We sell hydrogen plants to glass works and power stations that want to make their own gas instead of trucking it in. The next plant needs a PEM water electrolyzer stack, and I'd like you to design it. The dryer and compressor behind it are built for 30 Nm³/h, so that's the output, with the hydrogen leaving at 30 bar. The pressure rules want a 43 bar proof test. The rectifier is already chosen: 2,450 A DC, up to 78 V. A new stack should use no more than 5.2 kWh of DC per Nm³. It has to run down to a quarter of full output, and the plant trips at 2% hydrogen in the oxygen.

The water loop gives 7 m³/h at 3 bar and up to 80 °C, and I don't want it warming by more than 10 K. That loop is the only cooling. Pipework is G3/4, with as many branches as you need. The busbars end in pairs of M10 holes 40 mm apart, and the earth lug is M10. The bay is 1,000 mm wide, 900 deep and 1,250 high, indoors, never under 5 °C. Dry mass must stay under 2,000 kg, because the truck that sets it in place is rated for that. Its forks are 150 mm wide and 60 thick, at 230 mm centres. Service has to be able to open the stack and change one membrane. The plant brings the guards, fuses and gas sensors.

We'll build about 50 a year. We have the usual machine shop with sheet metal, presses and a weld bay, and suppliers nearby for castings, mouldings, forgings, plastics, heat treatment and plating. Membranes, seals and standard hardware we buy in.

---

**How many cells, and how big**

The rectifier settles the count. One cell at 2,450 A makes 2,450 / (2 × 96,485) mol/s, or 1.024 Nm³/h. I allow 2% for hydrogen that crosses the membrane, so thirty cells deliver 30.1 Nm³/h and twenty-nine fall short.

The area is mine to choose. A 1,200 cm² cell would run at 2 A/cm² and need far less clamping. But a 0.18 mm membrane has about 0.18 Ω·cm², so against 3,000 cm² at 0.82 A/cm² each cell loses another 0.22 V. That is 0.54 kWh/Nm³ on top of the 4.6 I expect, which leaves almost nothing of the 5.2 for the electrodes' own extra loss. I take 3,000 cm², a 547 mm square.

The price is crossover at low load. If 2% of the hydrogen crosses at full current, the oxygen holds 4%, and 14% at quarter load. So the membrane is a thick one and carries a platinum recombination layer. If that turns nine tenths back into water, the figures are 0.4% and 1.6%.

Round cells suit pressure better. With the same margin for manifolds and bolts, though, a round cell needs a 755 mm blank where the square one needs 684, which is 22% more titanium sheet. The cells are square.

**Holding 30 bar shut**

For a safe bound I put full hydrogen pressure on everything inside the outermost seal, a 617 mm square. That gives 1,140 kN at 30 bar and 1,635 kN at proof. The spring mats in the cells need 480 kN and the seals 10.

Forty-four M16 tie bolts stand in a square ring at 58.5 mm pitch, at 45 kN each: 1,980 kN, and 287 MPa in the thread. Plain nuts won't do. The bolt alone has a stiffness of 94 kN/mm, so 0.5 mm of settling would lose all its load. I put seven packs of three nested disc springs on each bolt, which bring it down to about 8 kN/mm, and the same settling costs 4 kN.

At proof the bolts alone are 145 kN short on my bound. The 50 mm springs leave room for one more bolt a side at most, and those four would bring 180 kN, only 35 more than the bound. A second ring outside the first would push the plates and terminal tabs out to about 930 mm deep, and the bay has 900. There is height to spare, so I add a press on top: six M42 rods at 69 kN, three down each side, clear of the tabs at the front. That brings the clamp to 2,394 kN and leaves 269 kN on the frames at proof.

The press plate has to stand above the tie bolts, whose cap nuts reach 128 mm above the pads that it loads. Two 95 mm blocks inside the bolt ring carry it. They are aluminium, because in steel they would add 320 kg and break the mass limit. Their load enters through two pads at the middle of the front and rear edges, where I expect the plates to bow apart most.

All three steel plates are 75 mm thick. The base takes the bolts and, further out, the rods: (207 × 395 + 990 × 242 − 1,197 × 154) kN·mm over 651,600 mm³ is about 210 MPa, or 220 through the nearest bolt holes. Annealed 304 or 316L would be at its yield, so the base is quenched and tempered 420. The upper plate sees nearly 180 MPa from front to rear, where the press loads its edges. It carries water, and 316L would resist that, but it yields at about 220 cold and only about 180 at 80 °C, which leaves no margin. So the plate is 316LN, which is dearer but still yields at about 220 when hot. Duplex is stronger, but the hydrogen leaves through this plate at 30 bar and can embrittle it. The press plate is 304, at no more than 126 MPa.

**Inside one cell**

From the bottom, the window holds two slotted titanium screens for water, a porous titanium sheet, the membrane, carbon paper, a knitted spring mat and a crimped stainless flow field. The oxygen side needs titanium; the hydrogen side doesn't. A 0.8 mm titanium plate parts each cell from the next, and the pitch is 5.5 mm.

Hard layers alone would lose contact somewhere. Four of them at ±0.03 mm scatter by 0.12 mm, and the paper gives only 0.05. The mat closes from 1.3 to 0.8 mm and takes that up.

Two PEI frames, each 2.2 mm thick, surround the window. A flat gasket over their whole face would creep and let the cell's height drift. I use 2 mm O-rings in grooves 1.55 mm deep, so the frames and the membrane's film border set the height. Two such grooves can't lie back to back in 2.2 mm, so those in the underside run 4.3 mm outside those in the top.

At 1,500 a year of each frame, a moulding 684 mm square and 2.2 mm thick would not hold groove floors to 0.05 mm. The frames are milled from sheet on a router, each side's grooves in the set-up that skims that side. Bipolar plates repeat enough to be blanked in a press. The two terminal plates, one of each per stack, are laser cut.

**Water past live copper**

All 7 m³/h through one 16 mm riser would run at 9.7 m/s. Six inlets at the front and six outlets at the rear bring it to 1.6 m/s, and four more ports take the hydrogen out at the sides. Each port sits midway between two tie bolts. All of them are in the upper plate, and a blank titanium plate closes the manifolds at the bottom, so the base stays dry.

PEEK bushes carry the fluids through the upper copper collector and its insulator. Each collector has a 560 mm wide tab with five pairs of holes for M10 bolts. The copper is narrowest between the tie bolts' holes, where it carries about 0.9 A/mm² on average. GRP sleeves on the tie bolts and G10 guide pins keep the live layers apart from the steel.

**Building it**

The base is screwed to a milled aluminium stand with fork tunnels. Pins, insulator, collector and terminal plate go on, then the cells one by one, with the membranes dry. The two pins stand unsymmetrically, so the layers that hang on them fit one way only. The upper collector, insulator, bushes and ported plate follow. Then come the sleeved bolts and their springs, tightened crosswise in stages until each upper column is 4.5 mm shorter, then the blocks, press plate and rods, and last the drip tray, which is bonded on under the front ports. Only then is the stack wetted.

**Against the brief**

- Output: not shown yet. The current makes 30.7 Nm³/h, which allows a loss of 2.4%, and my 2% is still to be tested. If more crosses, a thirty-first cell is needed.
- Voltage and energy: to be tested. I expect 57 V new, which is 4.6 kWh/Nm³, and 66 V worn.
- Hydrogen in oxygen: to be tested. 1.6% at quarter load is close to the 2% trip, and it's the cost of the large cell. If the recombination layer turns back less than 88%, it needs more platinum.
- 30 bar and the 43 bar proof: to be tested. The total clamp is enough, but the plates bow, and at proof I estimate only 75 N per mm of frame at the worst place. That has to be worked out with the springs at their weakest; if a frame lifts, the plates must be thicker.
- Water warming: 6.5 K worn, from (66 − 44.4) V × 2,450 A = 53 kW, against 10 K allowed. Met up to about 77 V; above that the current must come down.
- Water loop: the pressure lost at 7 m³/h isn't worked out yet, and has to be, against the 3 bar.
- Sealing from 5 to 87 °C, the worn stack's outlet: to be tested. With every tolerance at its limit the cell seals' squeeze can fall to 13%. If they leak, the cord needs a closer band.
- Size: met, 880 × 815 × 1,095 mm with the port caps on, in a bay of 1,000 × 900 × 1,250.
- Mass: met. The parts add up to about 1,700 kg, and the specification states 1,802 kg, against 2,000 allowed.
- Forks: met, with tunnels 170 × 95 mm for forks of 150 × 60, both at 230 mm centres. The whole stack may be lifted only there; the eye-bolt holes are for single plates and blocks, and for the bare base with its stand. A hoist hooked to the top would still lift the whole clamped stack, so the press plate's holes take M30 eye bolts. If two of the four carry all 1,802 kg, each is pulled across its thread by 901 kg; that way an M24 takes about 900 kg and an M30 about 1,600. The slings must hang straight down from a beam. The M12 holes in the sides of the base and the upper plate remain a risk: a hoist hooked there would lift the whole stack too, and across its thread an M12 takes only about 170 kg. The M16 holes in the top of the base are a risk too, as an M16 takes about 700 kg even pulled straight. All of these must be plugged as long as the stack is clamped; the plugs are not in the model.
- G3/4, M10 busbar and M10 earth connections: met, with G3/4 ports, 11 mm holes 40 mm apart and an M10 stud.
- Changing one membrane: met, but only with the stack out of its bay, which is too low for it. The press lifts off, the bolts draw out upwards and the cells unstack.

Two more trade-offs remain. The disc springs of the tie bolts and rods would reach 1,530 and 1,560 of the allowed 1,600 MPa if pressed flat. And the front water ports sit just above the upper live tab, so a weeping fitting would drip on it. A tray of glass-polyester laminate, bonded to the upper plate under these ports, catches the drips and lets them run off its open ends, 40 mm to the side of the tabs. The price is room for the busbars. The tray leaves 19 mm above the upper tab, enough for the nuts of the M10 bolts, which stand about 13 mm high, but not for a bar as well. So the busbars lie under that tab, and their bolts come up from below. The tray ends flush with the tab, and a pipe joint further out would miss it and drip on the busbars. Whether the pipes can run without one there has to be asked of the buyer.

design.py (build123d, millimetres) builds the pieces and their assembly, and ends with product, the parts list, where each made piece names the folder of its shop programs. Its other words: bodies: what moves as one, the first standing still; joins: how the copies of a body hold; joints: a tree, each at 0 in the pose drawn; after: joints that move first; holds_by: the pair that keeps a setting, or hand, or load; stops: copies that meet at the end of a range; cables: drawn only; order: each copy with the way it comes from, and how far; show: about six seconds of the product at work; comes_out: pulls right out; yearly: how many are made in a year; spec: the ratings, loads, sizes and flows of such a product; tools: tool points with their payload; tolerances: datums, sizes and fits that matter, by piece. Part 1 of 2:

FILE: design.py
"""PEM water electrolyzer stack: 30 cells of 3,000 cm2, 30 Nm3/h of hydrogen."""
import math

from build123d import *


# Threads and holes
COARSE = {10: 1.5, 12: 1.75, 16: 2, 30: 3.5, 42: 4.5}
TAP_RUNOUT = 3  # pitches of core hole under a blind thread
TIP_ROOM = 3  # spare depth of a blind hole
DRILL_POINT, CENTRE_ANGLE = 118, 60
NUT_CHAMFER_ANGLE, NUT_FACE = 30, 0.95  # the bearing face as a share of the width across flats

# Stand
STAND_W, STAND_D, STAND_H = 540, 530, 195
FORK_W, FORK_H, FORK_PITCH = 170, 95, 230  # the whole stack is lifted only here, on forks
STAND_SCREW_D, STAND_SCREW_L, STAND_SCREW_GRIP, STAND_SCREW_SPAN = 16, 70, 45, 400
SCREW_HEAD_D, SCREW_KEY, SCREW_KEY_DEPTH = 24, 14, 8.8  # ISO 4762 M16
STAND_HOLE, STAND_CBORE = 17.5, 26
STAND_PAD_D, STAND_PAD_H = 50, 2  # the base bears on four pads and is free to bow between them
EDGE = 1  # lead-ins and broken edges

# Steel plates
PLATE_W, PLATE_D, PLATE_T, PLATE_R = 880, 695, 75, 40
BASE_CHAMFER = 3
PORTED_W, PORTED_R = 700, 28
BLOCK_PAD_W, BLOCK_PAD_D, BLOCK_PAD_H, BLOCK_PAD_R = 120, 50, 1, 10  # the rods' load enters at front and rear, where the plates bow apart most
EYE_D, EYE_DEPTH, EYE_Y = 16, 30, 318  # eye bolts that lift the bare base with its stand, 450 kg; not for the whole stack
SIDE_EYE_D, SIDE_EYE_DEPTH = 12, 22  # eye bolts that lift one plate
BASE_EYE_Y, PORTED_EYE_Y, PRESS_EYE_Y = 280, 292.5, 116
PRESS_EYE_D, PRESS_EYE_DEPTH = 30, 50  # a hoist hooked here may lift the whole clamped stack: two of the four eye bolts can carry it
EARTH_D, EARTH_L, EARTH_DEPTH = 10, 50, 20  # stud M10 for a cable lug
EARTH_NUT_AF, EARTH_NUT_H = 16, 8.4  # ISO 4032 M10
EARTH_WASHER_D, EARTH_WASHER_BORE, EARTH_WASHER_T = 20, 10.5, 2  # ISO 7089 M10

# Tie bolts
BOLT_D, BOLT_L = 16, 540
BOLT_CHAMFER = 1.5
BOLT_THREAD_LOW, BOLT_THREAD_HIGH = 70, 52  # the spring column rides on the plain shank
BOLTS_A_SIDE, BOLT_PITCH = 12, 58.5
BOLT_RING = (BOLTS_A_SIDE - 1) * BOLT_PITCH / 2
BOLT_HOLE, SLEEVE_HOLE = 17.5, 21
SLEEVE_D, SLEEVE_WALL, SLEEVE_L = 20, 1.8, 280
SLEEVE_NOSE_D, SLEEVE_NOSE_L = 18, 6  # leads it through the layers
SLEEVE_SEAT = 30  # its shoulder in the base
BOLT_SETTING = 6  # the lower nuts set each bolt up or down to suit the height of the cells
NUT_AF, NUT_H = 24, 14.8  # ISO 4032 M16
LOCK_NUT_ANGLE = 20
CAP_NUT_H, CAP_NUT_HEX, CAP_NUT_DOME = 26, 11, 22  # GB 923 M16
CAP_NUT_THREAD = 18
DISC_D, DISC_T, DISC_EDGE, DISCS_NESTED, PACKS = 50, 3.5, 0.4, 3, 6
DISC_BORE = 16.3  # the shank guides the discs, with the play of DIN 2093
DISC_FREE_CONE, DISC_CONE = 1, 0.25  # 45 kN a bolt as fitted; flat, sigma OM is 1,530 MPa of the 1,600 that DIN 2092 allows
PACK_H = DISCS_NESTED * DISC_T + DISC_CONE
SEAT_T, THRUST_T = 6, 8
WASHER_BORE = 16.25  # stays inside the edge that the end discs bear with
SEAT_SPOT_D, SEAT_SPOT_DEPTH = 51, 5  # the seat washer lies in a spot face

# Press
ROD_D, ROD_L, ROD_TIP_Z, ROD_X, ROD_PITCH, ROD_HOLE = 42, 1060, 35, 395, 232, 45
ROD_THREAD_HIGH = 510
ROD_THREAD_LOW = 180  # ends inside the base plate
ROD_THREAD_DEPTH = 2.8
ROD_CENTRE_D, BOLT_CENTRE_D = 8, 4  # centre holes for the tailstock
ROD_NUT_AF, ROD_NUT_H = 65, 34  # ISO 4032 M42
ROD_NUT_ANGLES = (15, 25, 50)
ROD_DISC_D, ROD_DISC_T, ROD_DISC_EDGE, ROD_DISCS_NESTED, ROD_PACKS = 90, 5.5, 0.7, 2, 2
ROD_DISC_BORE = 42.6  # the rod guides the discs, with the play of DIN 2093
ROD_DISC_FREE_CONE, ROD_PACK_CONE = 1.9, 0.6  # 69 kN a rod as fitted, at about 510 N m greased; flat, sigma OM is 1,560 MPa
ROD_PACK_H = ROD_DISCS_NESTED * ROD_DISC_T + ROD_PACK_CONE
ROD_WASHER_T, ROD_WASHER_CHAMFER = 6, 1
ROD_WASHER_BORE = 42.4
BLOCK_W, BLOCK_T, BLOCKS = 570, 95, 2
DOWEL_D, DOWEL_L, DOWEL_SPAN, DOWEL_PLAY = 16, 40, 400, 0.5

# Insulators and collectors
INSULATOR_W, INSULATOR_R, LOWER_INSULATOR_T, UPPER_INSULATOR_T = 710, 32, 10, 11
LOWER_COLLECTOR_T, UPPER_COLLECTOR_T = 7.5, 9.5  # plate of 8 and 10, skimmed flat and parallel
TAB_W, TAB_REACH, TAB_R, TAB_ROOT_R = 560, 455, 25, 10
TAB_HOLE, TAB_PAIRS, TAB_PITCH, TAB_ROWS, TAB_HOLE_Y = 11, 5, 111, 40, 408  # busbars or lugs on M10 bolts

# Cells
CELLS, CELL_W, CELL_R = 30, 684, 20
SHEET_T = 0.8  # bipolar plates and lower terminal plate
UPPER_TERMINAL_T = 2  # backs the top cell's seals across the holes for the bushes
SCREEN_T, SCREENS, POROUS_T = 0.6, 2, 1
ANODE_FIELD_H = SCREENS * SCREEN_T
CATHODE_FIELD_H, CATHODE_FOIL = 1.3, 0.15
PAPER_FREE_T, PAPER_T = 0.25, 0.2
MAT_FREE_T, MAT_T, MAT_MPA = 1.3, 0.8, 1.6  # the cell's own spring: it keeps the layers of the window in contact
MEMBRANE_T, BORDER_T = 0.2, 0.3
ANODE_T = ANODE_FIELD_H + POROUS_T
CATHODE_T = MEMBRANE_T + PAPER_T + MAT_T + CATHODE_FIELD_H - BORDER_T
CELL_PITCH = ANODE_T + BORDER_T + CATHODE_T + SHEET_T
ACTIVE_W = 547  # 3,000 cm2: the opening in the membrane's border
WINDOW, WINDOW_R, WINDOW_PLAY = 548, 2, 0.5  # in the cathode frame
ANODE_WINDOW = 551.5  # one straight wall round screens and porous layer, under the membrane's border
RIM_ROOM_W, RIM_ROOM_H, RIM_ROOM_R = 554, 0.3, 3  # keeps the cathode frame off the porous layer, which may stand 0.14 proud
INLAY_W = WINDOW - WINDOW_PLAY  # of spring mat and cathode flow field
PAPER_W = ACTIVE_W - WINDOW_PLAY
SCREEN_W = POROUS_W = ANODE_WINDOW - WINDOW_PLAY
FIELD_PITCH, FIELD_WALLS = 1.9, 289
FIELD_W = (FIELD_WALLS - 1) * FIELD_PITCH + CATHODE_FOIL
HEADER_W, GAS_HEADER_H = 2, 0.8  # across each end of the cathode flow field
RELIEF_D, RELIEF_SPAN = 4, 546  # room for the square corners of spring mat and cathode flow field
SCREEN_SLOTS, SCREEN_SLOT_W, SCREEN_PITCH = 16, 2.8, 6  # a bank of slots for each water manifold
SCREEN_BRIDGES, SCREEN_BRIDGE_W, SCREEN_BRIDGE_PITCH = 4, 4, 175
SCREEN_SLOT_L = SCREEN_BRIDGE_PITCH - SCREEN_BRIDGE_W
SCREEN_CORNER = 1.5  # clears the window's round corners
TONGUE_W, TONGUE_L, POCKET_W, POCKET_L = 2.5, 3, 3.5, 4.5  # the screens seat only with their slots toward the channels
PIN_D, PIN_HOLE = 20, 20.3
PIN_DEPTH = 55  # the pins reach the ported plate while the slack seals hold it about 35 higher
PIN_ROOM = PIN_DEPTH + BOLT_SETTING + TIP_ROOM  # their holes in that plate clear them over the lowest cells
PIN_NOSE_D, PIN_NOSE_L = 15, 8
PIN_SEAT_D, PIN_SEAT_L = 20.05, 40  # with room for the epoxy

# Manifolds and seals
WATER_MANIFOLD, WATER_SLOT_W = 294, 14
WATER_SLOTS, WATER_SLOT_L, WATER_SLOT_PITCH = 6, 95, 101
WATER_CHANNEL_W, WATER_CHANNEL_H = 2, 1.3  # one at each end of each slot of the screens
GAS_MANIFOLD, GAS_SLOT_W, GAS_SLOT_L = 289, 6, 60
GAS_CHANNELS, GAS_CHANNEL_PITCH, GAS_CHANNEL_W, GAS_CHANNEL_H = 5, 10, 3, 0.7
RISER_D = 16
TIE_W = 7  # ties cross a frame's manifolds where their wall parts hydrogen from water
WATER_TIES = (36, 70, 134, 164, 236, 269)  # to each side of the middle, clear of the risers
SEAL_CORD, SEAL_CORD_BAND, SEAL_BORE_STEP = 2, 0.08, 5  # O-rings, with the cord's band of ISO 3601-1
GROOVE_W, GROOVE_H = 2.8, 1.55  # squeeze 18 to 27%; with cord, floor and face all at their limits 13 to 30%, and the groove 84% full
STAGGER = 4.3  # a groove in a frame's underside runs so far outside its fellow in the top: each seal bears on solid land
# The middle lines of the grooves in a frame's top, as width, length and corner radius
CATHODE_LOOP = 590, 558, 10  # holds the hydrogen in the cathode frame's window and manifolds
ANODE_LOOP = 12, 300, 6  # holds it in the two manifolds at each side of the anode frame; its ends are concentric with theirs
RIM_LOOP = 608, 608, 10  # holds water and oxygen inside the tie bolts, in both frames

# Ports: ISO 228 G3/4 with a spot face for a bonded seal
PORT_D, PORT_THREAD_PITCH, PORT_CORE = 26.44, 1.814, 24.5
PORT_PITCH, GAS_PORT_Y = 2 * BOLT_PITCH, 2 * BOLT_PITCH
SPOT_D, SPOT_DEPTH = 44, 1.5
PORT_CHAMFER_D, PORT_THREAD_L, PORT_CORE_L, PORT_BORE = 27.5, 16, 22, 18
CAP_D, CAP_T, CAP_AF, CAP_HEAD, CAP_SLOT_W, CAP_SLOT_H = 32, 4, 19, 7, 2, 4
CAP_THREAD_L, CAP_WALL = 11, 2.5
BUSH_D, BUSH_HOLE, BUSH_END_PLAY, BUSH_CHAMFER = 32, 32.5, 0.2, 0.5  # the play keeps the clamp load off the bush
BUSH_L = UPPER_COLLECTOR_T + UPPER_INSULATOR_T - BUSH_END_PLAY
ORING_BORE, ORING_CORD, ORING_SEAT_H, ORING_SEAT_W = 20, 3, 2.2, 4
ORING_SPIGOT_D = 20.4  # the groove's inner wall stretches the ring by 2%, and so holds it
ORING_SEAT_D = ORING_SPIGOT_D + 2 * ORING_SEAT_W
TRAY_W, TRAY_T, TRAY_REACH = 640, 3, TAB_REACH - PORTED_W / 2  # flush with the front of the upper tab, and past both its sides
TRAY_BACK_H, TRAY_FLOOR, TRAY_LIP_H = 14, 8, 9  # its back fits under the ports' spot faces, its floor over the nuts of the busbar bolts

# Levels: the underside of each layer
Z_BASE = STAND_H
Z_LOWER_INSULATOR = Z_BASE + PLATE_T
Z_LOWER_COLLECTOR = Z_LOWER_INSULATOR + LOWER_INSULATOR_T
Z_PACK = Z_LOWER_COLLECTOR + LOWER_COLLECTOR_T
Z_ANODES = [Z_PACK + SHEET_T + i * CELL_PITCH for i in range(CELLS)]
Z_CATHODES = [z + ANODE_T + BORDER_T for z in Z_ANODES]
Z_PAPERS = [z + ANODE_T + MEMBRANE_T for z in Z_ANODES]
Z_UPPER_COLLECTOR = Z_PACK + CELLS * CELL_PITCH + UPPER_TERMINAL_T
Z_UPPER_INSULATOR = Z_UPPER_COLLECTOR + UPPER_COLLECTOR_T
Z_PORTED = Z_UPPER_INSULATOR + UPPER_INSULATOR_T
Z_PORT = Z_PORTED + PLATE_T / 2
Z_BLOCK = Z_PORTED + PLATE_T + BLOCK_PAD_H
Z_SEAT = Z_PORTED + PLATE_T - SEAT_SPOT_DEPTH
Z_THRUST = Z_SEAT + SEAT_T + PACKS * PACK_H
Z_NUT = Z_THRUST + THRUST_T
Z_CAP_NUT = Z_NUT + 2 * NUT_H
Z_BOLT = Z_CAP_NUT + BOLT_D - BOLT_L
Z_PRESS = Z_BLOCK + BLOCKS * BLOCK_T
Z_ROD_WASHER = Z_PRESS + PLATE_T
Z_ROD_NUT = Z_ROD_WASHER + ROD_WASHER_T + ROD_PACKS * ROD_PACK_H
Z_SLEEVE = Z_LOWER_INSULATOR - SLEEVE_SEAT + BOLT_SETTING
Z_LOWER_ROD_NUT = Z_BASE - ROD_PACK_H - ROD_NUT_H
PIN_L = Z_PORTED - Z_LOWER_INSULATOR + PIN_DEPTH


def row(count, pitch, about=(0,)):
    """Evenly spaced places about each of the given middles."""
    return [middle + (i - (count - 1) / 2) * pitch for middle in about for i in range(count)]


# Patterns in plan
BOLT_ROW = row(BOLTS_A_SIDE, BOLT_PITCH)
BOLTS = [(x, y) for y in BOLT_ROW for x in BOLT_ROW if BOLT_RING in (abs(x), abs(y))]
RODS = [(side * ROD_X, i * ROD_PITCH) for side in (-1, 1) for i in (-1, 0, 1)]
PINS = [(-4 * BOLT_PITCH, -BOLT_RING), (2 * BOLT_PITCH, BOLT_RING)]  # the layers go on one way only
DOWELS = [(side * DOWEL_SPAN / 2, 0) for side in (-1, 1)]
BLOCK_PADS = [(0, y) for y in row(2, BLOCK_W - 2 * EDGE - BLOCK_PAD_D)]
BLOCK_EYES = [(y, x) for x, y in DOWELS]
EYES = [(i * ROD_X, j * EYE_Y) for i in (-1, 1) for j in (-1, 1)]
STAND_SCREWS = [(i * FORK_PITCH / 2, j * STAND_SCREW_SPAN / 2) for i in (-1, 1) for j in (-1, 1)]
EARTH = (-ROD_X, ROD_PITCH / 2)
TAB_HOLES = [(x, y) for x in row(TAB_PAIRS, TAB_PITCH) for y in row(2, TAB_ROWS, [-TAB_HOLE_Y])]
WATER_PORT_X, WATER_SLOT_X = row(WATER_SLOTS, PORT_PITCH), row(WATER_SLOTS, WATER_SLOT_PITCH)
SCREEN_SLOT_X = [x for x in row(SCREEN_SLOTS, SCREEN_PITCH, WATER_SLOT_X) if abs(x) < ACTIVE_W / 2 - SCREEN_SLOT_W]
SCREEN_SLOT_Y = [(i + 1) * SCREEN_BRIDGE_PITCH - (SCREEN_W + SCREEN_SLOT_L) / 2 for i in range(SCREEN_BRIDGES)]  # the last slots are open-ended
WATER_TIE_X = [side * x for side in (-1, 1) for x in WATER_TIES]
GAS_SLOT_Y = (-GAS_PORT_Y, GAS_PORT_Y)
GAS_CHANNEL_Y = row(GAS_CHANNELS, GAS_CHANNEL_PITCH, GAS_SLOT_Y)
ANODE_LOOPS = [(x, 0) for x in row(2, 2 * GAS_MANIFOLD)]
MIDDLE = [(0, 0)]
RELIEFS = [(x, y) for x in row(2, RELIEF_SPAN) for y in row(2, RELIEF_SPAN)]
# The caps only keep the membranes moist in transit. In use all ports are piped: each serves its own share of the window.
# Each port as (riser x, riser y, way out): water in at the front, hydrogen out at the right;
# water and oxygen out at the rear, hydrogen out at the left
PORTS = [(x, side * WATER_MANIFOLD, (0, side, 0)) for side in (-1, 1) for x in WATER_PORT_X] + [
    (side * GAS_MANIFOLD, y, (side, 0, 0)) for side in (1, -1) for y in GAS_SLOT_Y]
RISERS = [(x, y) for x, y, _ in PORTS]
PORT_FACE = PORTED_W / 2 - SPOT_DEPTH
PORT_BORE_L = PORT_FACE - GAS_MANIFOLD + RISER_D / 2 + TIP_ROOM  # its full diameter runs past the riser


def port_seats(z):
    """The spot faces of the ports, their normals outward."""
    return [Plane((out[0] * PORT_FACE or x, out[1] * PORT_FACE or y, z), x_dir=(-out[1], out[0], 0), z_dir=out) for x, y, out in PORTS]


def side_eyes(width, y):
    """The mouths of a steel plate's four lifting holes, their normals outward."""
    return [Plane((i * width / 2, j * y, PLATE_T / 2), z_dir=(i, 0, 0)) for i in (-1, 1) for j in (-1, 1)]


def on_top(places, z=PLATE_T):
    return [Plane((x, y, z)) for x, y in places]


def underneath(places, z=0):
    return [Plane((x, y, z), z_dir=(0, 0, -1)) for x, y in places]


def tap_drill(d):
    return round(d - COARSE[d], 1)


def point_depth(d, angle):
    return d / 2 / math.tan(math.radians(angle / 2))


def point(d, angle):
    """The cone that a pointed tool leaves, at the current places."""
    Cone(0, d / 2, point_depth(d, angle), align=(Align.CENTER, Align.CENTER, Align.MAX), mode=Mode.SUBTRACT)


def drill(places, d, depth, mouth=0):
    """Blind holes that end in the drill's point, in the part that is being built; mouth is their countersink."""
    with Locations(*places):
        if mouth:
            CounterSinkHole(d / 2, mouth / 2, depth, counter_sink_angle=90)
        else:
            Hole(d / 2, depth)
        with Locations((0, 0, -depth)):
            point(d, DRILL_POINT)


def pierce(places, d):
    """Through holes with a lead-in, in the part that is being built."""
    with Locations(*places):
        CounterSinkHole(d / 2, d / 2 + EDGE, counter_sink_angle=90)


def sink(places, d, depth):
    """Seats with a lead-in and a flat floor, in the part that is being built."""
    with Locations(*places):
        CounterSinkHole(d / 2, d / 2 + EDGE, depth, counter_sink_angle=90)


def tap(places, d, depth):
    """Blind tapped holes with countersunk mouths, in the part that is being built."""
    sink(places, d, depth)
    drill(places, tap_drill(d), depth + TAP_RUNOUT * COARSE[d])


def slots(length, middles, ties):
    """Middle and length of each opening that the ties leave of a row of manifolds."""
    ends = sorted(row(2, length, middles) + row(2, TIE_W, ties))
    return [((start + end) / 2, end - start) for start, end in zip(ends[::2], ends[1::2])]


def cut_water_manifolds(ties=()):
    """The water slots, in the sketch that is being drawn."""
    for x, length in slots(WATER_SLOT_L, WATER_SLOT_X, ties):
        with Locations((x, -WATER_MANIFOLD), (x, WATER_MANIFOLD)):
            SlotOverall(length, WATER_SLOT_W, mode=Mode.SUBTRACT)


def cut_gas_manifolds(ties=()):
    """The hydrogen slots, in the sketch that is being drawn."""
    for y, length in slots(GAS_SLOT_L, GAS_SLOT_Y, ties):
        with Locations((-GAS_MANIFOLD, y), (GAS_MANIFOLD, y)):
            SlotOverall(length, GAS_SLOT_W, rotation=90, mode=Mode.SUBTRACT)


def pockets_sketch():
    """The room for the flow screens' tongues."""
    with BuildSketch() as pockets:
        with GridLocations(0, ANODE_WINDOW, 1, 2):
            SlotOverall(2 * POCKET_L, POCKET_W, rotation=90)
    return pockets.sketch


def layer_sketch(width, radius, risers=0, manifolds=False, tab=False, water_ties=(), gas_ties=()):
    """Outline of a clamped layer, with its holes for the tie bolts and guide pins."""
    with BuildSketch() as layer:
        RectangleRounded(width, width, radius)
        if tab:
            Rectangle(TAB_W, TAB_REACH, align=(Align.CENTER, Align.MAX))
            fillet(layer.vertices().sort_by_distance((0, 0, 0))[:2], TAB_ROOT_R)
            fillet(layer.vertices().group_by(Axis.Y)[0], TAB_R)
        with Locations(*BOLTS):
            Circle(SLEEVE_HOLE / 2, mode=Mode.SUBTRACT)
        with Locations(*PINS):
            Circle(PIN_HOLE / 2, mode=Mode.SUBTRACT)
        if risers:
            with Locations(*RISERS):
                Circle(risers / 2, mode=Mode.SUBTRACT)
        if manifolds:
            cut_water_manifolds(water_ties)
            cut_gas_manifolds(gas_ties)
    return layer.sketch


def loop_sketch(loop, outward=0):
    """What a seal's middle line encloses, or a line that runs so far outside it."""
    width, length, radius = loop
    with BuildSketch() as inside:
        if width == 2 * radius:
            SlotOverall(length + 2 * outward, width + 2 * outward, rotation=90)
        else:
            RectangleRounded(width + 2 * outward, length + 2 * outward, radius + outward)
    return inside.sketch


def grooves_sketch(gas_loop, gas_places, outward=0, width=GROOVE_W):
    """The seal grooves in one face of a frame: one along its rim, and those that hold the hydrogen."""
    with BuildSketch() as grooves:
        for loop, places in ((RIM_LOOP, MIDDLE), (gas_loop, gas_places)):
            outer, inner = loop_sketch(loop, outward + width / 2), loop_sketch(loop, outward - width / 2)
            with Locations(*places):
                add(outer)
                add(inner, mode=Mode.SUBTRACT)
    return grooves.sketch


# Stand, steel plates and press

def make_stand():
    with BuildPart() as stand:
        with BuildSketch(Plane.XZ):
            Rectangle(STAND_W, STAND_H - STAND_PAD_H, align=(Align.CENTER, Align.MIN))
            with GridLocations(FORK_PITCH, 0, 2, 1):
                Rectangle(FORK_W, FORK_H, align=(Align.CENTER, Align.MIN), mode=Mode.SUBTRACT)
            chamfer(vertices().group_by(Axis.Y)[0], EDGE)
        extrude(amount=STAND_D / 2, both=True)
        with BuildSketch():
            RectangleRounded(STAND_W, STAND_D, EDGE)
        extrude(amount=STAND_H, mode=Mode.INTERSECT)
        with BuildSketch(Plane.XY.offset(STAND_H)):
            with Locations(*STAND_SCREWS):
                Circle(STAND_PAD_D / 2)
        extrude(amount=-STAND_PAD_H)
        with Locations(*underneath(STAND_SCREWS, FORK_H)):
            CounterBoreHole(STAND_HOLE / 2, STAND_CBORE / 2, STAND_H - FORK_H - STAND_SCREW_GRIP)
    return stand.part


def steel_plate(width, depth, radius, top_chamfer=EDGE):
    with BuildPart() as plate:
        with BuildSketch():
            RectangleRounded(width, depth, radius)
        extrude(amount=PLATE_T)
        chamfer(plate.edges().group_by(Axis.Z)[0], EDGE)
        chamfer(plate.edges().group_by(Axis.Z)[-1], top_chamfer)
    return plate.part


def make_base_plate():
    with BuildPart() as base:
        add(steel_plate(PLATE_W, PLATE_D, PLATE_R, BASE_CHAMFER))
        pierce(on_top(BOLTS), BOLT_HOLE)
        sink(on_top(BOLTS), SLEEVE_HOLE, SLEEVE_SEAT)
        pierce(on_top(RODS), ROD_HOLE)
        sink(on_top(PINS), PIN_SEAT_D, PIN_SEAT_L)
        tap(on_top(EYES), EYE_D, EYE_DEPTH)
        tap(on_top([EARTH]), EARTH_D, EARTH_DEPTH + TIP_ROOM)
        tap(side_eyes(PLATE_W, BASE_EYE_Y), SIDE_EYE_D, SIDE_EYE_DEPTH)
        tap(underneath(STAND_SCREWS), STAND_SCREW_D, EYE_DEPTH)
    return base.part


def make_ported_plate():
    with BuildPart() as plate:
        add(steel_plate(PORTED_W, PORTED_W, PORTED_R))
        with BuildSketch(*on_top(BLOCK_PADS)):
            RectangleRounded(BLOCK_PAD_W, BLOCK_PAD_D, BLOCK_PAD_R)
        extrude(amount=BLOCK_PAD_H)
        with Locations(*on_top(BOLTS)):
            Hole(SEAT_SPOT_D / 2, SEAT_SPOT_DEPTH)
        pierce(on_top(BOLTS, PLATE_T - SEAT_SPOT_DEPTH), SLEEVE_HOLE)
        seats = port_seats(PLATE_T / 2)
        with Locations(*seats):
            Cylinder(SPOT_D / 2, SPOT_DEPTH, align=(Align.CENTER, Align.CENTER, Align.MIN), mode=Mode.SUBTRACT)
            CounterSinkHole(PORT_D / 2, PORT_CHAMFER_D / 2, PORT_THREAD_L, counter_sink_angle=90)
        drill(seats, PORT_CORE, PORT_CORE_L)
        drill(seats, PORT_BORE, PORT_BORE_L)
        drill(underneath(RISERS), RISER_D, PLATE_T / 2)
        drill(underneath(PINS), PIN_HOLE, PIN_ROOM, mouth=PIN_HOLE + 2 * EDGE)
        sink(on_top(DOWELS), DOWEL_D, DOWEL_L / 2)
        tap(side_eyes(PORTED_W, PORTED_EYE_Y), SIDE_EYE_D, SIDE_EYE_DEPTH)
    return plate.part


def make_pressure_block():
    with BuildPart() as block:
        with BuildSketch():
            Rectangle(BLOCK_W, BLOCK_W)
        extrude(amount=BLOCK_T)
        chamfer(block.edges().filter_by(Plane.XY), EDGE)
        with BuildSketch():
            RectangleRounded(BLOCK_W, BLOCK_W, EDGE)
        extrude(amount=BLOCK_T, mode=Mode.INTERSECT)
        drill(underneath(DOWELS), DOWEL_D + DOWEL_PLAY, DOWEL_L / 2 + TIP_ROOM, mouth=DOWEL_D + 2 * EDGE)
        sink(on_top(DOWELS, BLOCK_T), DOWEL_D, DOWEL_L / 2)
        tap(on_top(BLOCK_EYES, BLOCK_T), SIDE_EYE_D, SIDE_EYE_DEPTH)
    return block.part


def make_press_plate():
    with BuildPart() as plate:
        add(steel_plate(PLATE_W, PLATE_D, PLATE_R))
        pierce(on_top(RODS), ROD_HOLE)
        tap(side_eyes(PLATE_W, PRESS_EYE_Y), PRESS_EYE_D, PRESS_EYE_DEPTH)
    return plate.part


def pin(d, length, lead, centre=0):
    """A round bar standing on z = 0, chamfered at both ends; centre is the mouth of its centre holes."""
    with BuildPart() as bar:
        with BuildSketch():
            Circle(d / 2)
        extrude(amount=length)
        chamfer(bar.edges().filter_by(GeomType.CIRCLE), lead)
        if centre:
            with Locations(Plane.XY.offset(length), -Plane.XY):
                point(centre, CENTRE_ANGLE)
    return bar.part


def make_press_rod():
    with BuildPart() as rod:
        add(pin(ROD_D, ROD_L, ROD_THREAD_DEPTH, ROD_CENTRE_D))
        with BuildSketch(Plane.XZ):  # the grooves that the threads run out into
            with Locations((ROD_D / 2, ROD_THREAD_LOW), (ROD_D / 2, ROD_L - ROD_THREAD_HIGH - COARSE[ROD_D])):
                Rectangle(ROD_THREAD_DEPTH, COARSE[ROD_D], align=(Align.MAX, Align.MIN))
            fillet(vertices().group_by(Axis.X)[0], ROD_THREAD_DEPTH / 2)
        revolve(axis=Axis.Z, mode=Mode.SUBTRACT)
    return rod.part


def make_tie_bolt():
    return pin(BOLT_D, BOLT_L, BOLT_CHAMFER, BOLT_CENTRE_D)


def make_guide_pin():
    """Lines the layers up. Below z = 0 it is bonded into the base, and stands on the floor of its seat."""
    with BuildPart() as guide:
        with BuildSketch(Plane.XY.offset(-PIN_SEAT_L)):
            Circle(PIN_D / 2)
        extrude(amount=PIN_SEAT_L + PIN_L - PIN_NOSE_L)
        with Locations((0, 0, PIN_L)):
            Cone(PIN_D / 2, PIN_NOSE_D / 2, PIN_NOSE_L, align=(Align.CENTER, Align.CENTER, Align.MAX))
        chamfer(guide.edges().sort_by(Axis.Z)[0], EDGE)
    return guide.part


def ring(d, bore, height):
    with BuildPart() as part:
        with BuildSketch():
            Circle(d / 2)
            Circle(bore / 2, mode=Mode.SUBTRACT)
        extrude(amount=height)
    return part.part


def make_bolt_sleeve():
    """Bonded on its tie bolt, it keeps the steel off the live plates. The slack bolt stands by it on a shoulder in the base;
    its top ends free in the ported plate, however high the cells come out."""
    with BuildPart() as sleeve:
        Cone(SLEEVE_NOSE_D / 2, SLEEVE_D / 2, SLEEVE_NOSE_L, align=(Align.CENTER, Align.CENTER, Align.MIN))
        extrude(sleeve.faces().sort_by(Axis.Z)[-1], amount=SLEEVE_L - SLEEVE_NOSE_L)
        Hole(SLEEVE_D / 2 - SLEEVE_WALL)
    return sleeve.part


def make_seat_washer():
    return ring(DISC_D, WASHER_BORE, SEAT_T)


def make_thrust_washer():
    return ring(DISC_D, WASHER_BORE, THRUST_T)


def make_rod_washer():
    """Keeps the edge of the rod's springs off the soft press plate."""
    with BuildPart() as washer:
        add(ring(ROD_DISC_D, ROD_WASHER_BORE, ROD_WASHER_T))
        chamfer(washer.edges().group_by(Axis.Z)[-1].sort_by(SortBy.RADIUS)[-1], ROD_WASHER_CHAMFER)
    return washer.part


# Insulators, collectors and passages

def flat(sketch, thickness):
    with BuildPart() as part:
        extrude(sketch, amount=thickness)
    return part.part


def make_lower_insulator():
    """Both insulators are glass-polyester laminate, which doesn't flow under the frames' 20 MPa at 80 C."""
    return flat(layer_sketch(INSULATOR_W, INSULATOR_R), LOWER_INSULATOR_T)


def make_upper_insulator():
    return flat(layer_sketch(INSULATOR_W, INSULATOR_R, risers=BUSH_HOLE), UPPER_INSULATOR_T)


def make_drip_tray():
    """Keeps what the front ports weep off the live tab below; the water runs off its open ends. Three strips of laminate, bonded together.
    Its back lies on y = 0, and z = 0 is the underside of the ported plate."""
    with BuildPart() as tray:
        with BuildSketch(Plane.YZ):
            with Locations((0, EDGE)):
                Rectangle(TRAY_T, TRAY_BACK_H, align=(Align.MAX, Align.MIN))
            with Locations((0, TRAY_FLOOR)):
                Rectangle(TRAY_REACH, TRAY_T, align=(Align.MAX, Align.MIN))
            with Locations((-TRAY_REACH, TRAY_FLOOR)):
                Rectangle(TRAY_T, TRAY_LIP_H, align=(Align.MIN, Align.MIN))
        extrude(amount=TRAY_W / 2, both=True)
    return tray.part


def collector(thickness, risers):
    with BuildPart() as plate:
        extrude(layer_sketch(CELL_W, CELL_R, risers=risers, tab=True), amount=thickness)
        with Locations(*on_top(TAB_HOLES, thickness)):
            Hole(TAB_HOLE / 2)
    return plate.part


def make_lower_collector():
    return collector(LOWER_COLLECTOR_T, 0)


def make_upper_collector():
    return collector(UPPER_COLLECTOR_T, BUSH_HOLE)


def make_passage_bush():
    """Carries water or gas through the upper collector and insulator, and keeps the copper dry. Each end holds an O-ring in a groove."""
    with BuildPart() as bush:
        add(pin(BUSH_D, BUSH_L, BUSH_CHAMFER))
        Hole(RISER_D / 2)
        with BuildSketch(Plane.XY.offset(BUSH_L), -Plane.XY):
            Circle(ORING_SEAT_D / 2)
            Circle(ORING_SPIGOT_D / 2, mode=Mode.SUBTRACT)
        extrude(amount=-ORING_SEAT_H, mode=Mode.SUBTRACT)
    return bush.part


# Cells

def make_lower_terminal_plate():
    """Blank: it closes the manifolds."""
    return flat(layer_sketch(CELL_W, CELL_R), SHEET_T)


def make_upper_terminal_plate():
    """Under each riser it has an opening as wide as the manifold."""
    with BuildPart() as plate:
        extrude(layer_sketch(CELL_W, CELL_R), amount=UPPER_TERMINAL_T)
        with BuildSketch():
            with GridLocations(PORT_PITCH, 2 * WATER_MANIFOLD, WATER_SLOTS, 2):
                SlotOverall(RISER_D, WATER_SLOT_W)
            with GridLocations(2 * GAS_MANIFOLD, 2 * GAS_PORT_Y, 2, 2):
                SlotOverall(RISER_D, GAS_SLOT_W, rotation=90)
        extrude(amount=UPPER_TERMINAL_T, mode=Mode.SUBTRACT)
    return plate.part


def make_bipolar_plate():
    return flat(layer_sketch(CELL_W, CELL_R, manifolds=True), SHEET_T)


def make_membrane():
    """Iridium oxide on the underside and platinum on top, over the window. The ionomer ends short of the manifolds, laminated into a film border
    that doesn't swell. The border hangs on the guide pins, lies clamped and sealed between the frames, and covers the joint round the porous layer.
    It is laid dry, and wetted only when the stack is clamped."""
    with BuildPart() as membrane:
        extrude(layer_sketch(CELL_W, CELL_R, manifolds=True), amount=BORDER_T)
        with BuildSketch(Plane.XY.offset(MEMBRANE_T)):
            Rectangle(ACTIVE_W, ACTIVE_W)
        extrude(amount=BORDER_T, mode=Mode.SUBTRACT)
    return membrane.part


def make_anode_frame():
    """Seal grooves in each face; the water channels and the pockets for the screens' tongues face the plate below."""
    with BuildPart() as frame:
        extrude(layer_sketch(CELL_W, CELL_R, manifolds=True, gas_ties=GAS_SLOT_Y), amount=ANODE_T)
        with BuildSketch():
            RectangleRounded(ANODE_WINDOW, ANODE_WINDOW, WINDOW_R)
        extrude(amount=ANODE_T, mode=Mode.SUBTRACT)
        extrude(grooves_sketch(ANODE_LOOP, ANODE_LOOPS, STAGGER), amount=GROOVE_H, mode=Mode.SUBTRACT)
        extrude(Plane.XY.offset(ANODE_T) * grooves_sketch(ANODE_LOOP, ANODE_LOOPS), amount=-GROOVE_H, mode=Mode.SUBTRACT)
        extrude(pockets_sketch(), amount=WATER_CHANNEL_H, mode=Mode.SUBTRACT)
        with BuildSketch():
            with Locations(*[(x, 0) for x in SCREEN_SLOT_X]):
                Rectangle(WATER_CHANNEL_W, 2 * WATER_MANIFOLD)
        extrude(amount=WATER_CHANNEL_H, mode=Mode.SUBTRACT)
    return frame.part


def make_cathode_frame():
    """Seal grooves in each face; headers and hydrogen channels face the plate above.
    The underside is relieved round the window, so that the clamp passes outside the porous layer."""
    top = Plane.XY.offset(CATHODE_T)
    with BuildPart() as frame:
        extrude(layer_sketch(CELL_W, CELL_R, manifolds=True, water_ties=WATER_TIE_X), amount=CATHODE_T)
        with BuildSketch():
            Rectangle(WINDOW, WINDOW)
            with Locations(*RELIEFS):
                Circle(RELIEF_D / 2)
        extrude(amount=CATHODE_T, mode=Mode.SUBTRACT)
        with BuildSketch():
            RectangleRounded(RIM_ROOM_W, RIM_ROOM_W, RIM_ROOM_R)
        extrude(amount=RIM_ROOM_H, mode=Mode.SUBTRACT)
        with BuildSketch(top):
            RectangleRounded(WINDOW + 2 * HEADER_W, WINDOW, WINDOW_R)
        extrude(amount=-GAS_HEADER_H, mode=Mode.SUBTRACT)
        extrude(grooves_sketch(CATHODE_LOOP, MIDDLE, STAGGER), amount=GROOVE_H, mode=Mode.SUBTRACT)
        extrude(top * grooves_sketch(CATHODE_LOOP, MIDDLE), amount=-GROOVE_H, mode=Mode.SUBTRACT)
        with BuildSketch(top):
            with Locations(*[(0, y) for y in GAS_CHANNEL_Y]):
                Rectangle(2 * GAS_MANIFOLD, GAS_CHANNEL_W)
        extrude(amount=-GAS_CHANNEL_H, mode=Mode.SUBTRACT)
    return frame.part


def cell_seal(loop, outward=0):
    """An O-ring with its free cord, as it lies in its groove."""
    line = loop_sketch(loop, outward).wire()
    with BuildPart() as seal:
        with BuildSketch(Plane(line @ 0, x_dir=(0, 0, 1), z_dir=line % 0)):
            Circle(SEAL_CORD / 2)
        sweep(path=line)
    return seal.part


def make_upper_anode_seal():
    return cell_seal(ANODE_LOOP)


def make_lower_anode_seal():
    return cell_seal(ANODE_LOOP, STAGGER)


def make_upper_cathode_seal():
    return cell_seal(CATHODE_LOOP)


def make_lower_cathode_seal():
    return cell_seal(CATHODE_LOOP, STAGGER)


def make_upper_rim_seal():
    return cell_seal(RIM_LOOP)


def make_lower_rim_seal():
    return cell_seal(RIM_LOOP, STAGGER)


def make_anode_flow_screen():
    """Two are spot-welded into a pack for each cell, the upper turned end for end, so that the water weaves over and under their bridges.
    The pack goes in either way up and either end first; laid crosswise, it holds the frame up by its tongues."""
    with BuildPart() as screen:
        with BuildSketch():
            Rectangle(SCREEN_W, SCREEN_W)
            chamfer(vertices(), SCREEN_CORNER)
            with Locations((0, -SCREEN_W / 2)):
                Rectangle(TONGUE_W, TONGUE_L, align=(Align.CENTER, Align.MAX))
            with Locations(*[(x, y) for x in SCREEN_SLOT_X for y in SCREEN_SLOT_Y]):
                Rectangle(SCREEN_SLOT_W, SCREEN_SLOT_L, mode=Mode.SUBTRACT)
        extrude(amount=SCREEN_T)
    return screen.part


def make_cathode_flow_field():
    """Crimped foil with its channels along y; it lies on the spring mat and leads the hydrogen to the headers."""
    foil, height = CATHODE_FOIL, CATHODE_FIELD_H
    upper, lower = [], []
    for wall, x in enumerate(row(FIELD_WALLS, FIELD_PITCH)):
        rise = -1 if wall % 2 else 1
        upper += [(x - rise * foil / 2, z) for z in (foil, height)[::rise]]
        lower += [(x + rise * foil / 2, z) for z in (0, height - foil)[::rise]]
    with BuildPart() as field:
        with BuildSketch(Plane.XZ.offset(-INLAY_W / 2)):
            Polygon((upper[0][0], 0), *lower[:-1], (lower[-1][0], height), *upper[:0:-1], align=None)
        extrude(amount=INLAY_W)
    return field.part


def make_porous_layer():
    """The screens alone carry it, right out to its edge, against the iridium catalyst. It is alike on both faces and goes in any way round."""
    with BuildPart() as layer:
        with BuildSketch():
            RectangleRounded(POROUS_W, POROUS_W, WINDOW_R)
        extrude(amount=POROUS_T)
    return layer.part


def inlay(width, thickness):
    with BuildPart() as layer:
        with BuildSketch():
            Rectangle(width, width)
        extrude(amount=thickness)
    return layer.part


def make_carbon_paper():
    return inlay(PAPER_W, PAPER_T)


def make_spring_mat():
    """Drawn as fitted. Its travel takes up the layers' scatter, the paper's set and the membrane's creep; hydrogen and current pass through it."""
    return inlay(INLAY_W, MAT_T)


# Standard parts

def hexagon(flats, height):
    """A hexagon on z = 0 with its corners turned off at both ends."""
    face, bar = NUT_FACE * flats / 2, 0.6 * flats
    drop = (bar - face) * math.tan(math.radians(NUT_CHAMFER_ANGLE))
    with BuildPart() as blank:
        with BuildSketch(Plane.XZ):
            Polygon((0, 0), (face, 0), (bar, drop), (bar, height - drop), (face, height), (0, height), align=None)
        revolve(axis=Axis.Z)
        with BuildSketch():
            RegularPolygon(flats / 2, 6, major_radius=False)
        extrude(amount=height, mode=Mode.INTERSECT)
    return blank.part


def nut(d, flats, height):
    with BuildPart() as part:
        add(hexagon(flats, height))
        Hole(d / 2)
    return part.part


def make_tie_nut():
    return nut(BOLT_D, NUT_AF, NUT_H)


def make_rod_nut():
    return nut(ROD_D, ROD_NUT_AF, ROD_NUT_H)


def make_cap_nut():
    with BuildPart() as cap:
        with BuildSketch():
            Circle(CAP_NUT_DOME / 2)
        extrude(amount=CAP_NUT_H)
        fillet(cap.edges().sort_by(Axis.Z)[-1], CAP_NUT_DOME / 2 - EDGE)
        add(hexagon(NUT_AF, CAP_NUT_HEX))
        Hole(BOLT_D / 2, CAP_NUT_THREAD)
    return cap.part


def disc_springs(d, bore, thickness, edge, cone, nested):
    """Nested discs as fitted: the rim bears on z = 0, the bore's edge stands highest."""
    rim, height = d / 2, nested * thickness
    flanks = [(r, i * thickness + z) for i in range(nested) for r, z in ((rim - edge, 0), (rim, edge), (rim, thickness - edge))]
    with BuildPart() as pack:
        with BuildSketch(Plane.XZ):
            Polygon(*flanks, (rim - edge, height), (bore / 2 + edge, height + cone), (bore / 2, height + cone - edge), (bore / 2, cone), align=None)
        revolve(axis=Axis.Z)
    return pack.part


def make_disc_spring_pack():
    return disc_springs(DISC_D, DISC_BORE, DISC_T, DISC_EDGE, DISC_CONE, DISCS_NESTED)


def make_rod_disc_spring_pack():
    return disc_springs(ROD_DISC_D, ROD_DISC_BORE, ROD_DISC_T, ROD_DISC_EDGE, ROD_PACK_CONE, ROD_DISCS_NESTED)


def make_port_cap():
    with BuildPart() as cap:
        with BuildSketch():
            Circle(CAP_D / 2)
        extrude(amount=CAP_T)
        with BuildSketch(Plane.XY.offset(CAP_T)):
            RegularPolygon(CAP_AF / 2, 6, major_radius=False)
        extrude(amount=CAP_HEAD)
        with BuildSketch(Plane.XY.offset(CAP_T + CAP_HEAD)):
            Rectangle(CAP_D, CAP_SLOT_W)
        extrude(amount=-CAP_SLOT_H, mode=Mode.SUBTRACT)
        with BuildSketch():
            Circle(PORT_D / 2)
            Circle(PORT_D / 2 - CAP_WALL, mode=Mode.SUBTRACT)
        extrude(amount=-CAP_THREAD_L)
    return cap.part


def make_o_ring():
    with BuildPart() as seal:
        Torus((ORING_BORE + ORING_CORD) / 2, ORING_CORD / 2)
    return seal.part


def make_stand_screw():
    with BuildPart() as screw:
        with BuildSketch():
            Circle(SCREW_HEAD_D / 2)
        extrude(amount=STAND_SCREW_D)
        with BuildSketch():
            Circle(STAND_SCREW_D / 2)
        extrude(amount=-STAND_SCREW_L)
        rims = screw.edges().filter_by(GeomType.CIRCLE).sort_by(Axis.Z)
        chamfer([rims[0], rims[-1]], EDGE)
        with BuildSketch(Plane.XY.offset(STAND_SCREW_D)):
            RegularPolygon(SCREW_KEY / 2, 6, major_radius=False)
        extrude(amount=-SCREW_KEY_DEPTH, mode=Mode.SUBTRACT)
    return screw.part


def make_block_dowel():
    return pin(DOWEL_D, DOWEL_L, DOWEL_D / 10)


def make_earth_stud():
    with BuildPart() as stud:
        with Locations((0, 0, -EARTH_L)):
            add(pin(EARTH_D, EARTH_L, EDGE / 2))
    return stud.part


def make_earth_nut():
    return nut(EARTH_D, EARTH_NUT_AF, EARTH_NUT_H)


def make_earth_washer():
    return ring(EARTH_WASHER_D, EARTH_WASHER_BORE, EARTH_WASHER_T)


def level(z, turn=0):
    return Location((0, 0, z), (0, 0, turn))


def upright(places, *levels, turn=0):
    return [Location((x, y, z), (0, 0, turn)) for z in levels for x, y in places]


def inverted(places, *levels, turn=0):
    return [Location((x, y, z), (180, 0, turn)) for z in levels for x, y in places]


def spring_places(places, seat, packs, height):
    """One pack under the base, and from the seat up a column of packs in series, turn and turn about."""
    rims = [seat + i * height for i in range(1, packs, 2)]
    return inverted(places, Z_BASE) + [place for rim in rims for place in inverted(places, rim) + upright(places, rim)]


def in_lower_grooves(places, frames):
    """Seals in the undersides of the frames at these levels, with half of the squeeze on each side."""
    return upright(places, *[z + GROOVE_H / 2 for z in frames])


def in_upper_grooves(places, frames, thickness):
    return upright(places, *[z + thickness - GROOVE_H / 2 for z in frames])


if __name__ == "__main__":
    def copies(piece, places):
        return [place * piece for place in places]

    tie_nut_places = [*inverted(BOLTS, Z_BASE - PACK_H), *inverted(BOLTS, Z_BASE - PACK_H - NUT_H, turn=LOCK_NUT_ANGLE),
                      *upright(BOLTS, Z_NUT), *upright(BOLTS, Z_NUT + NUT_H, turn=LOCK_NUT_ANGLE)]
    rod_nut_places = [Location((x, y, z), (0, 0, angle)) for z in (Z_ROD_NUT, Z_LOWER_ROD_NUT)
                      for (x, y), angle in zip(RODS, 2 * ROD_NUT_ANGLES)]
    earth_seat = Z_LOWER_INSULATOR + EARTH_NUT_H

    assembly = Compound(children=[
        level(0) * make_stand(),  # Stand-1
        level(Z_BASE) * make_base_plate(),  # Base plate-1
        *copies(make_stand_screw(), inverted(STAND_SCREWS, Z_BASE - STAND_SCREW_GRIP)),  # Stand screw
        Location((*EARTH, Z_LOWER_INSULATOR - EARTH_DEPTH + EARTH_L)) * make_earth_stud(),  # Earth stud-1
        *copies(make_earth_nut(), upright([EARTH], Z_LOWER_INSULATOR, earth_seat + 2 * EARTH_WASHER_T)),  # Earth nut
        *copies(make_earth_washer(), upright([EARTH], earth_seat, earth_seat + EARTH_WASHER_T)),  # Earth washer
        *copies(make_guide_pin(), upright(PINS, Z_LOWER_INSULATOR)),  # Guide pin
        level(Z_LOWER_INSULATOR) * make_lower_insulator(),  # Lower insulator-1
        level(Z_LOWER_COLLECTOR) * make_lower_collector(),  # Lower collector-1
        level(Z_PACK) * make_lower_terminal_plate(),  # Lower terminal plate-1
        *copies(make_lower_rim_seal(), in_lower_grooves(MIDDLE, Z_ANODES + Z_CATHODES)),  # Lower rim seal
        *copies(make_upper_rim_seal(), in_upper_grooves(MIDDLE, Z_ANODES, ANODE_T) + in_upper_grooves(MIDDLE, Z_CATHODES, CATHODE_T)),  # Upper rim seal
        *copies(make_lower_anode_seal(), in_lower_grooves(ANODE_LOOPS, Z_ANODES)),  # Lower anode seal
        *copies(make_upper_anode_seal(), in_upper_grooves(ANODE_LOOPS, Z_ANODES, ANODE_T)),  # Upper anode seal
        *copies(make_anode_frame(), [level(z) for z in Z_ANODES]),  # Anode frame
        *copies(make_anode_flow_screen(), [level(z + i * SCREEN_T, turn=180 * i) for z in Z_ANODES for i in range(SCREENS)]),  # Anode flow screen
        *copies(make_porous_layer(), [level(z + ANODE_FIELD_H) for z in Z_ANODES]),  # Porous layer
        *copies(make_membrane(), [level(z + ANODE_T) for z in Z_ANODES]),  # Membrane
        *copies(make_lower_cathode_seal(), in_lower_grooves(MIDDLE, Z_CATHODES)),  # Lower cathode seal
        *copies(make_upper_cathode_seal(), in_upper_grooves(MIDDLE, Z_CATHODES, CATHODE_T)),  # Upper cathode seal
        *copies(make_cathode_frame(), [level(z) for z in Z_CATHODES]),  # Cathode frame
        *copies(make_carbon_paper(), [level(z) for z in Z_PAPERS]),  # Carbon paper
        *copies(make_spring_mat(), [level(z + PAPER_T) for z in Z_PAPERS]),  # Spring mat
        *copies(make_cathode_flow_field(), [level(z + PAPER_T + MAT_T, turn=90) for z in Z_PAPERS]),  # Cathode flow field
        *copies(make_bipolar_plate(), [level(z + CATHODE_T) for z in Z_CATHODES[:-1]]),  # Bipolar plate

        level(Z_UPPER_COLLECTOR - UPPER_TERMINAL_T) * make_upper_terminal_plate(),  # Upper terminal plate-1
        level(Z_UPPER_COLLECTOR) * make_upper_collector(),  # Upper collector-1
        level(Z_UPPER_INSULATOR) * make_upper_insulator(),  # Upper insulator-1
        *copies(make_passage_bush(), upright(RISERS, Z_UPPER_COLLECTOR)),  # Passage bush
        *copies(make_o_ring(), upright(RISERS, Z_UPPER_COLLECTOR + ORING_SEAT_H / 2, Z_PORTED - (ORING_SEAT_H + BUSH_END_PLAY) / 2)),  # O-ring
        level(Z_PORTED) * make_ported_plate(),  # Ported plate-1
        Location((0, -PORTED_W / 2, Z_PORTED)) * make_drip_tray(),  # Drip tray-1
        *copies(make_port_cap(), [seat.location for seat in port_seats(Z_PORT)]),  # Port cap
        *copies(make_bolt_sleeve(), upright(BOLTS, Z_SLEEVE)),  # Bolt sleeve
        *copies(make_tie_bolt(), upright(BOLTS, Z_BOLT)),  # Tie bolt
        *copies(make_seat_washer(), upright(BOLTS, Z_SEAT)),  # Seat washer
        *copies(make_disc_spring_pack(), spring_places(BOLTS, Z_SEAT + SEAT_T, PACKS, PACK_H)),  # Disc spring pack
        *copies(make_thrust_washer(), upright(BOLTS, Z_THRUST)),  # Thrust washer
        *copies(make_tie_nut(), tie_nut_places),  # Tie nut
        *copies(make_cap_nut(), upright(BOLTS, Z_CAP_NUT)),  # Cap nut
        *copies(make_block_dowel(), upright(DOWELS, *[z - DOWEL_L / 2 for z in (Z_PORTED + PLATE_T, Z_BLOCK + BLOCK_T)])),  # Block dowel
        *copies(make_pressure_block(), [level(Z_BLOCK + i * BLOCK_T) for i in range(BLOCKS)]),  # Pressure block
        level(Z_PRESS) * make_press_plate(),  # Press plate-1
        *copies(make_press_rod(), upright(RODS, ROD_TIP_Z)),  # Press rod
        *copies(make_rod_washer(), upright(RODS, Z_ROD_WASHER)),  # Rod washer
        *copies(make_rod_disc_spring_pack(), spring_places(RODS, Z_ROD_WASHER + ROD_WASHER_T, ROD_PACKS, ROD_PACK_H)),  # Rod disc spring pack
        *copies(make_rod_nut(), rod_nut_places),  # Rod nut
    ])


ABOVE, BELOW = [0, 0, 1], [0, 0, -1]
# The rods hang from the press plate by their upper nuts. With the lower nuts run down
# to the rods' ends, a hoist lifts plate and rods off the blocks by as much.
PRESS_LIFT = Z_LOWER_ROD_NUT - ROD_TIP_Z
NUT_SLACK = PRESS_LIFT / COARSE[ROD_D] * 360
NUT_OFF = (PRESS_LIFT + ROD_NUT_H + EDGE / 2) / COARSE[ROD_D] * 360
CAP_TRAVEL = 10 * 360
SEAL_GRAMS_A_MM = 0.0036
GENERAL = "ISO 2768-mK"
SEAL_BAND = 0.05  # plus or minus, for each face that sets an O-ring's squeeze
INLAY_BAND = 0.03  # plus or minus, for each inlay's thickness; the screens are of precision-rolled sheet
WINDOW_BAND = 0.1  # plus or minus, for each wall and step of a window and the width of what lies in it
HOLE_ZONE = 0.4  # of the bolt holes, from the guide pins' holes: with the play on the pins, a way of 20.3 stays clear for each sleeve
BUSH_RIM, BUSH_SEAT = (BUSH_D + ORING_SEAT_D) / 4, (ORING_SPIGOT_D + ORING_SEAT_W) / 2


def names(piece, count, batch=0):
    """The names of one batch of a piece's copies."""
    return [f"{piece}-{batch * count + i + 1}" for i in range(count)]


def put(what, way, travel):
    return {"put": [what] if isinstance(what, str) else what, "from": list(way), "travel": travel}


def thread(male, d, pitch, start, end):
    return {"male": male, "d": d, "pitch": pitch, "from": list(start), "to": list(end)}


def stud_threads(d, length, low, high):
    return [thread(True, d, COARSE[d], (0, 0, 0), (0, 0, low)), thread(True, d, COARSE[d], (0, 0, length), (0, 0, length - high))]


def made(folder, material, finish, **more):
    return {"folder": folder, "material": material, "finish": finish, **more}


def bought_discs(d, bore, thickness, free_cone, nested, grams_each):
    return {"bought": f"disc springs {d} x {bore} x {thickness}, {nested} nested, free height {nested * thickness + free_cone:g}",
            "material": "spring steel", "finish": "zinc steel", "grams": nested * grams_each}


def bought_seal(loop, outward=0):
    """The O-ring next under the length of its groove: it is stretched by less than 2%."""
    width, length, radius = loop
    run = 2 * (width + length - 4 * radius) + 2 * math.pi * (radius + outward)
    bore = (run / math.pi - SEAL_CORD) // SEAL_BORE_STEP * SEAL_BORE_STEP
    return {"bought": f"O-ring {bore:g} x {SEAL_CORD}, cord +-{SEAL_CORD_BAND}, peroxide-cured EPDM, 70 Shore A",
            "material": "rubber EPDM", "finish": "black rubber", "grams": round(run * SEAL_GRAMS_A_MM, 1)}


def drawing(seat, z, *features):
    """A clamped layer's datums are the face that it seats on and its holes for the guide pins, at height z."""
    return {"general": GENERAL, "datums": [list(seat), *[[x, y, z] for x, y in PINS]],
            "features": [*features, *[{"at": [x, y, z], "position": HOLE_ZONE} for x, y in BOLTS]]}


def inlay_drawing(datums, top, *edges):
    """An inlay is measured from its underside and two edges."""
    return {"general": GENERAL, "datums": [list(at) for at in datums], "features": [*placed(INLAY_BAND, top), *placed(WINDOW_BAND, *edges)]}


def placed(band, *points, **more):
    return [{"at": list(at), "place": band, **more} for at in points]


def seal_faces(*points):
    return placed(SEAL_BAND, *points, ra=1.6)


def frame_drawing(thickness, *features):
    """The grooves of each side have their floors in one plane, and are cut in the set-up that skims that side."""
    floors = [(RIM_LOOP[0] / 2 + STAGGER, 0, GROOVE_H), (RIM_LOOP[0] / 2, 0, thickness - GROOVE_H)]
    return drawing((BOLT_RING, 0, 0), thickness / 2, *seal_faces(*floors, (BOLT_RING, 0, thickness)), *features)


def walls(width, z):
    """A window's four walls, between its channels."""
    return placed(WINDOW_BAND, *[(x, 0, z) for x in row(2, width)], *[(WATER_SLOT_PITCH, y, z) for y in row(2, width)])


def stacked(*layers):
    """Lowered one by one over the guide pins."""
    return [put(layer, ABOVE, PIN_L + PIN_DEPTH) for layer in layers]


def with_seals(carrier, lower, upper):
    """On the bench, the seals go into the grooves in each face."""
    return {"group": f"{carrier} with seals", "steps": [{"put": [carrier]}, put(lower, BELOW, 5), put(upper, ABOVE, 5)]}


def sealed_frame(frame):
    return [with_seals(frame, *FRAME_SEALS[frame]), *stacked(f"@{frame} with seals")]
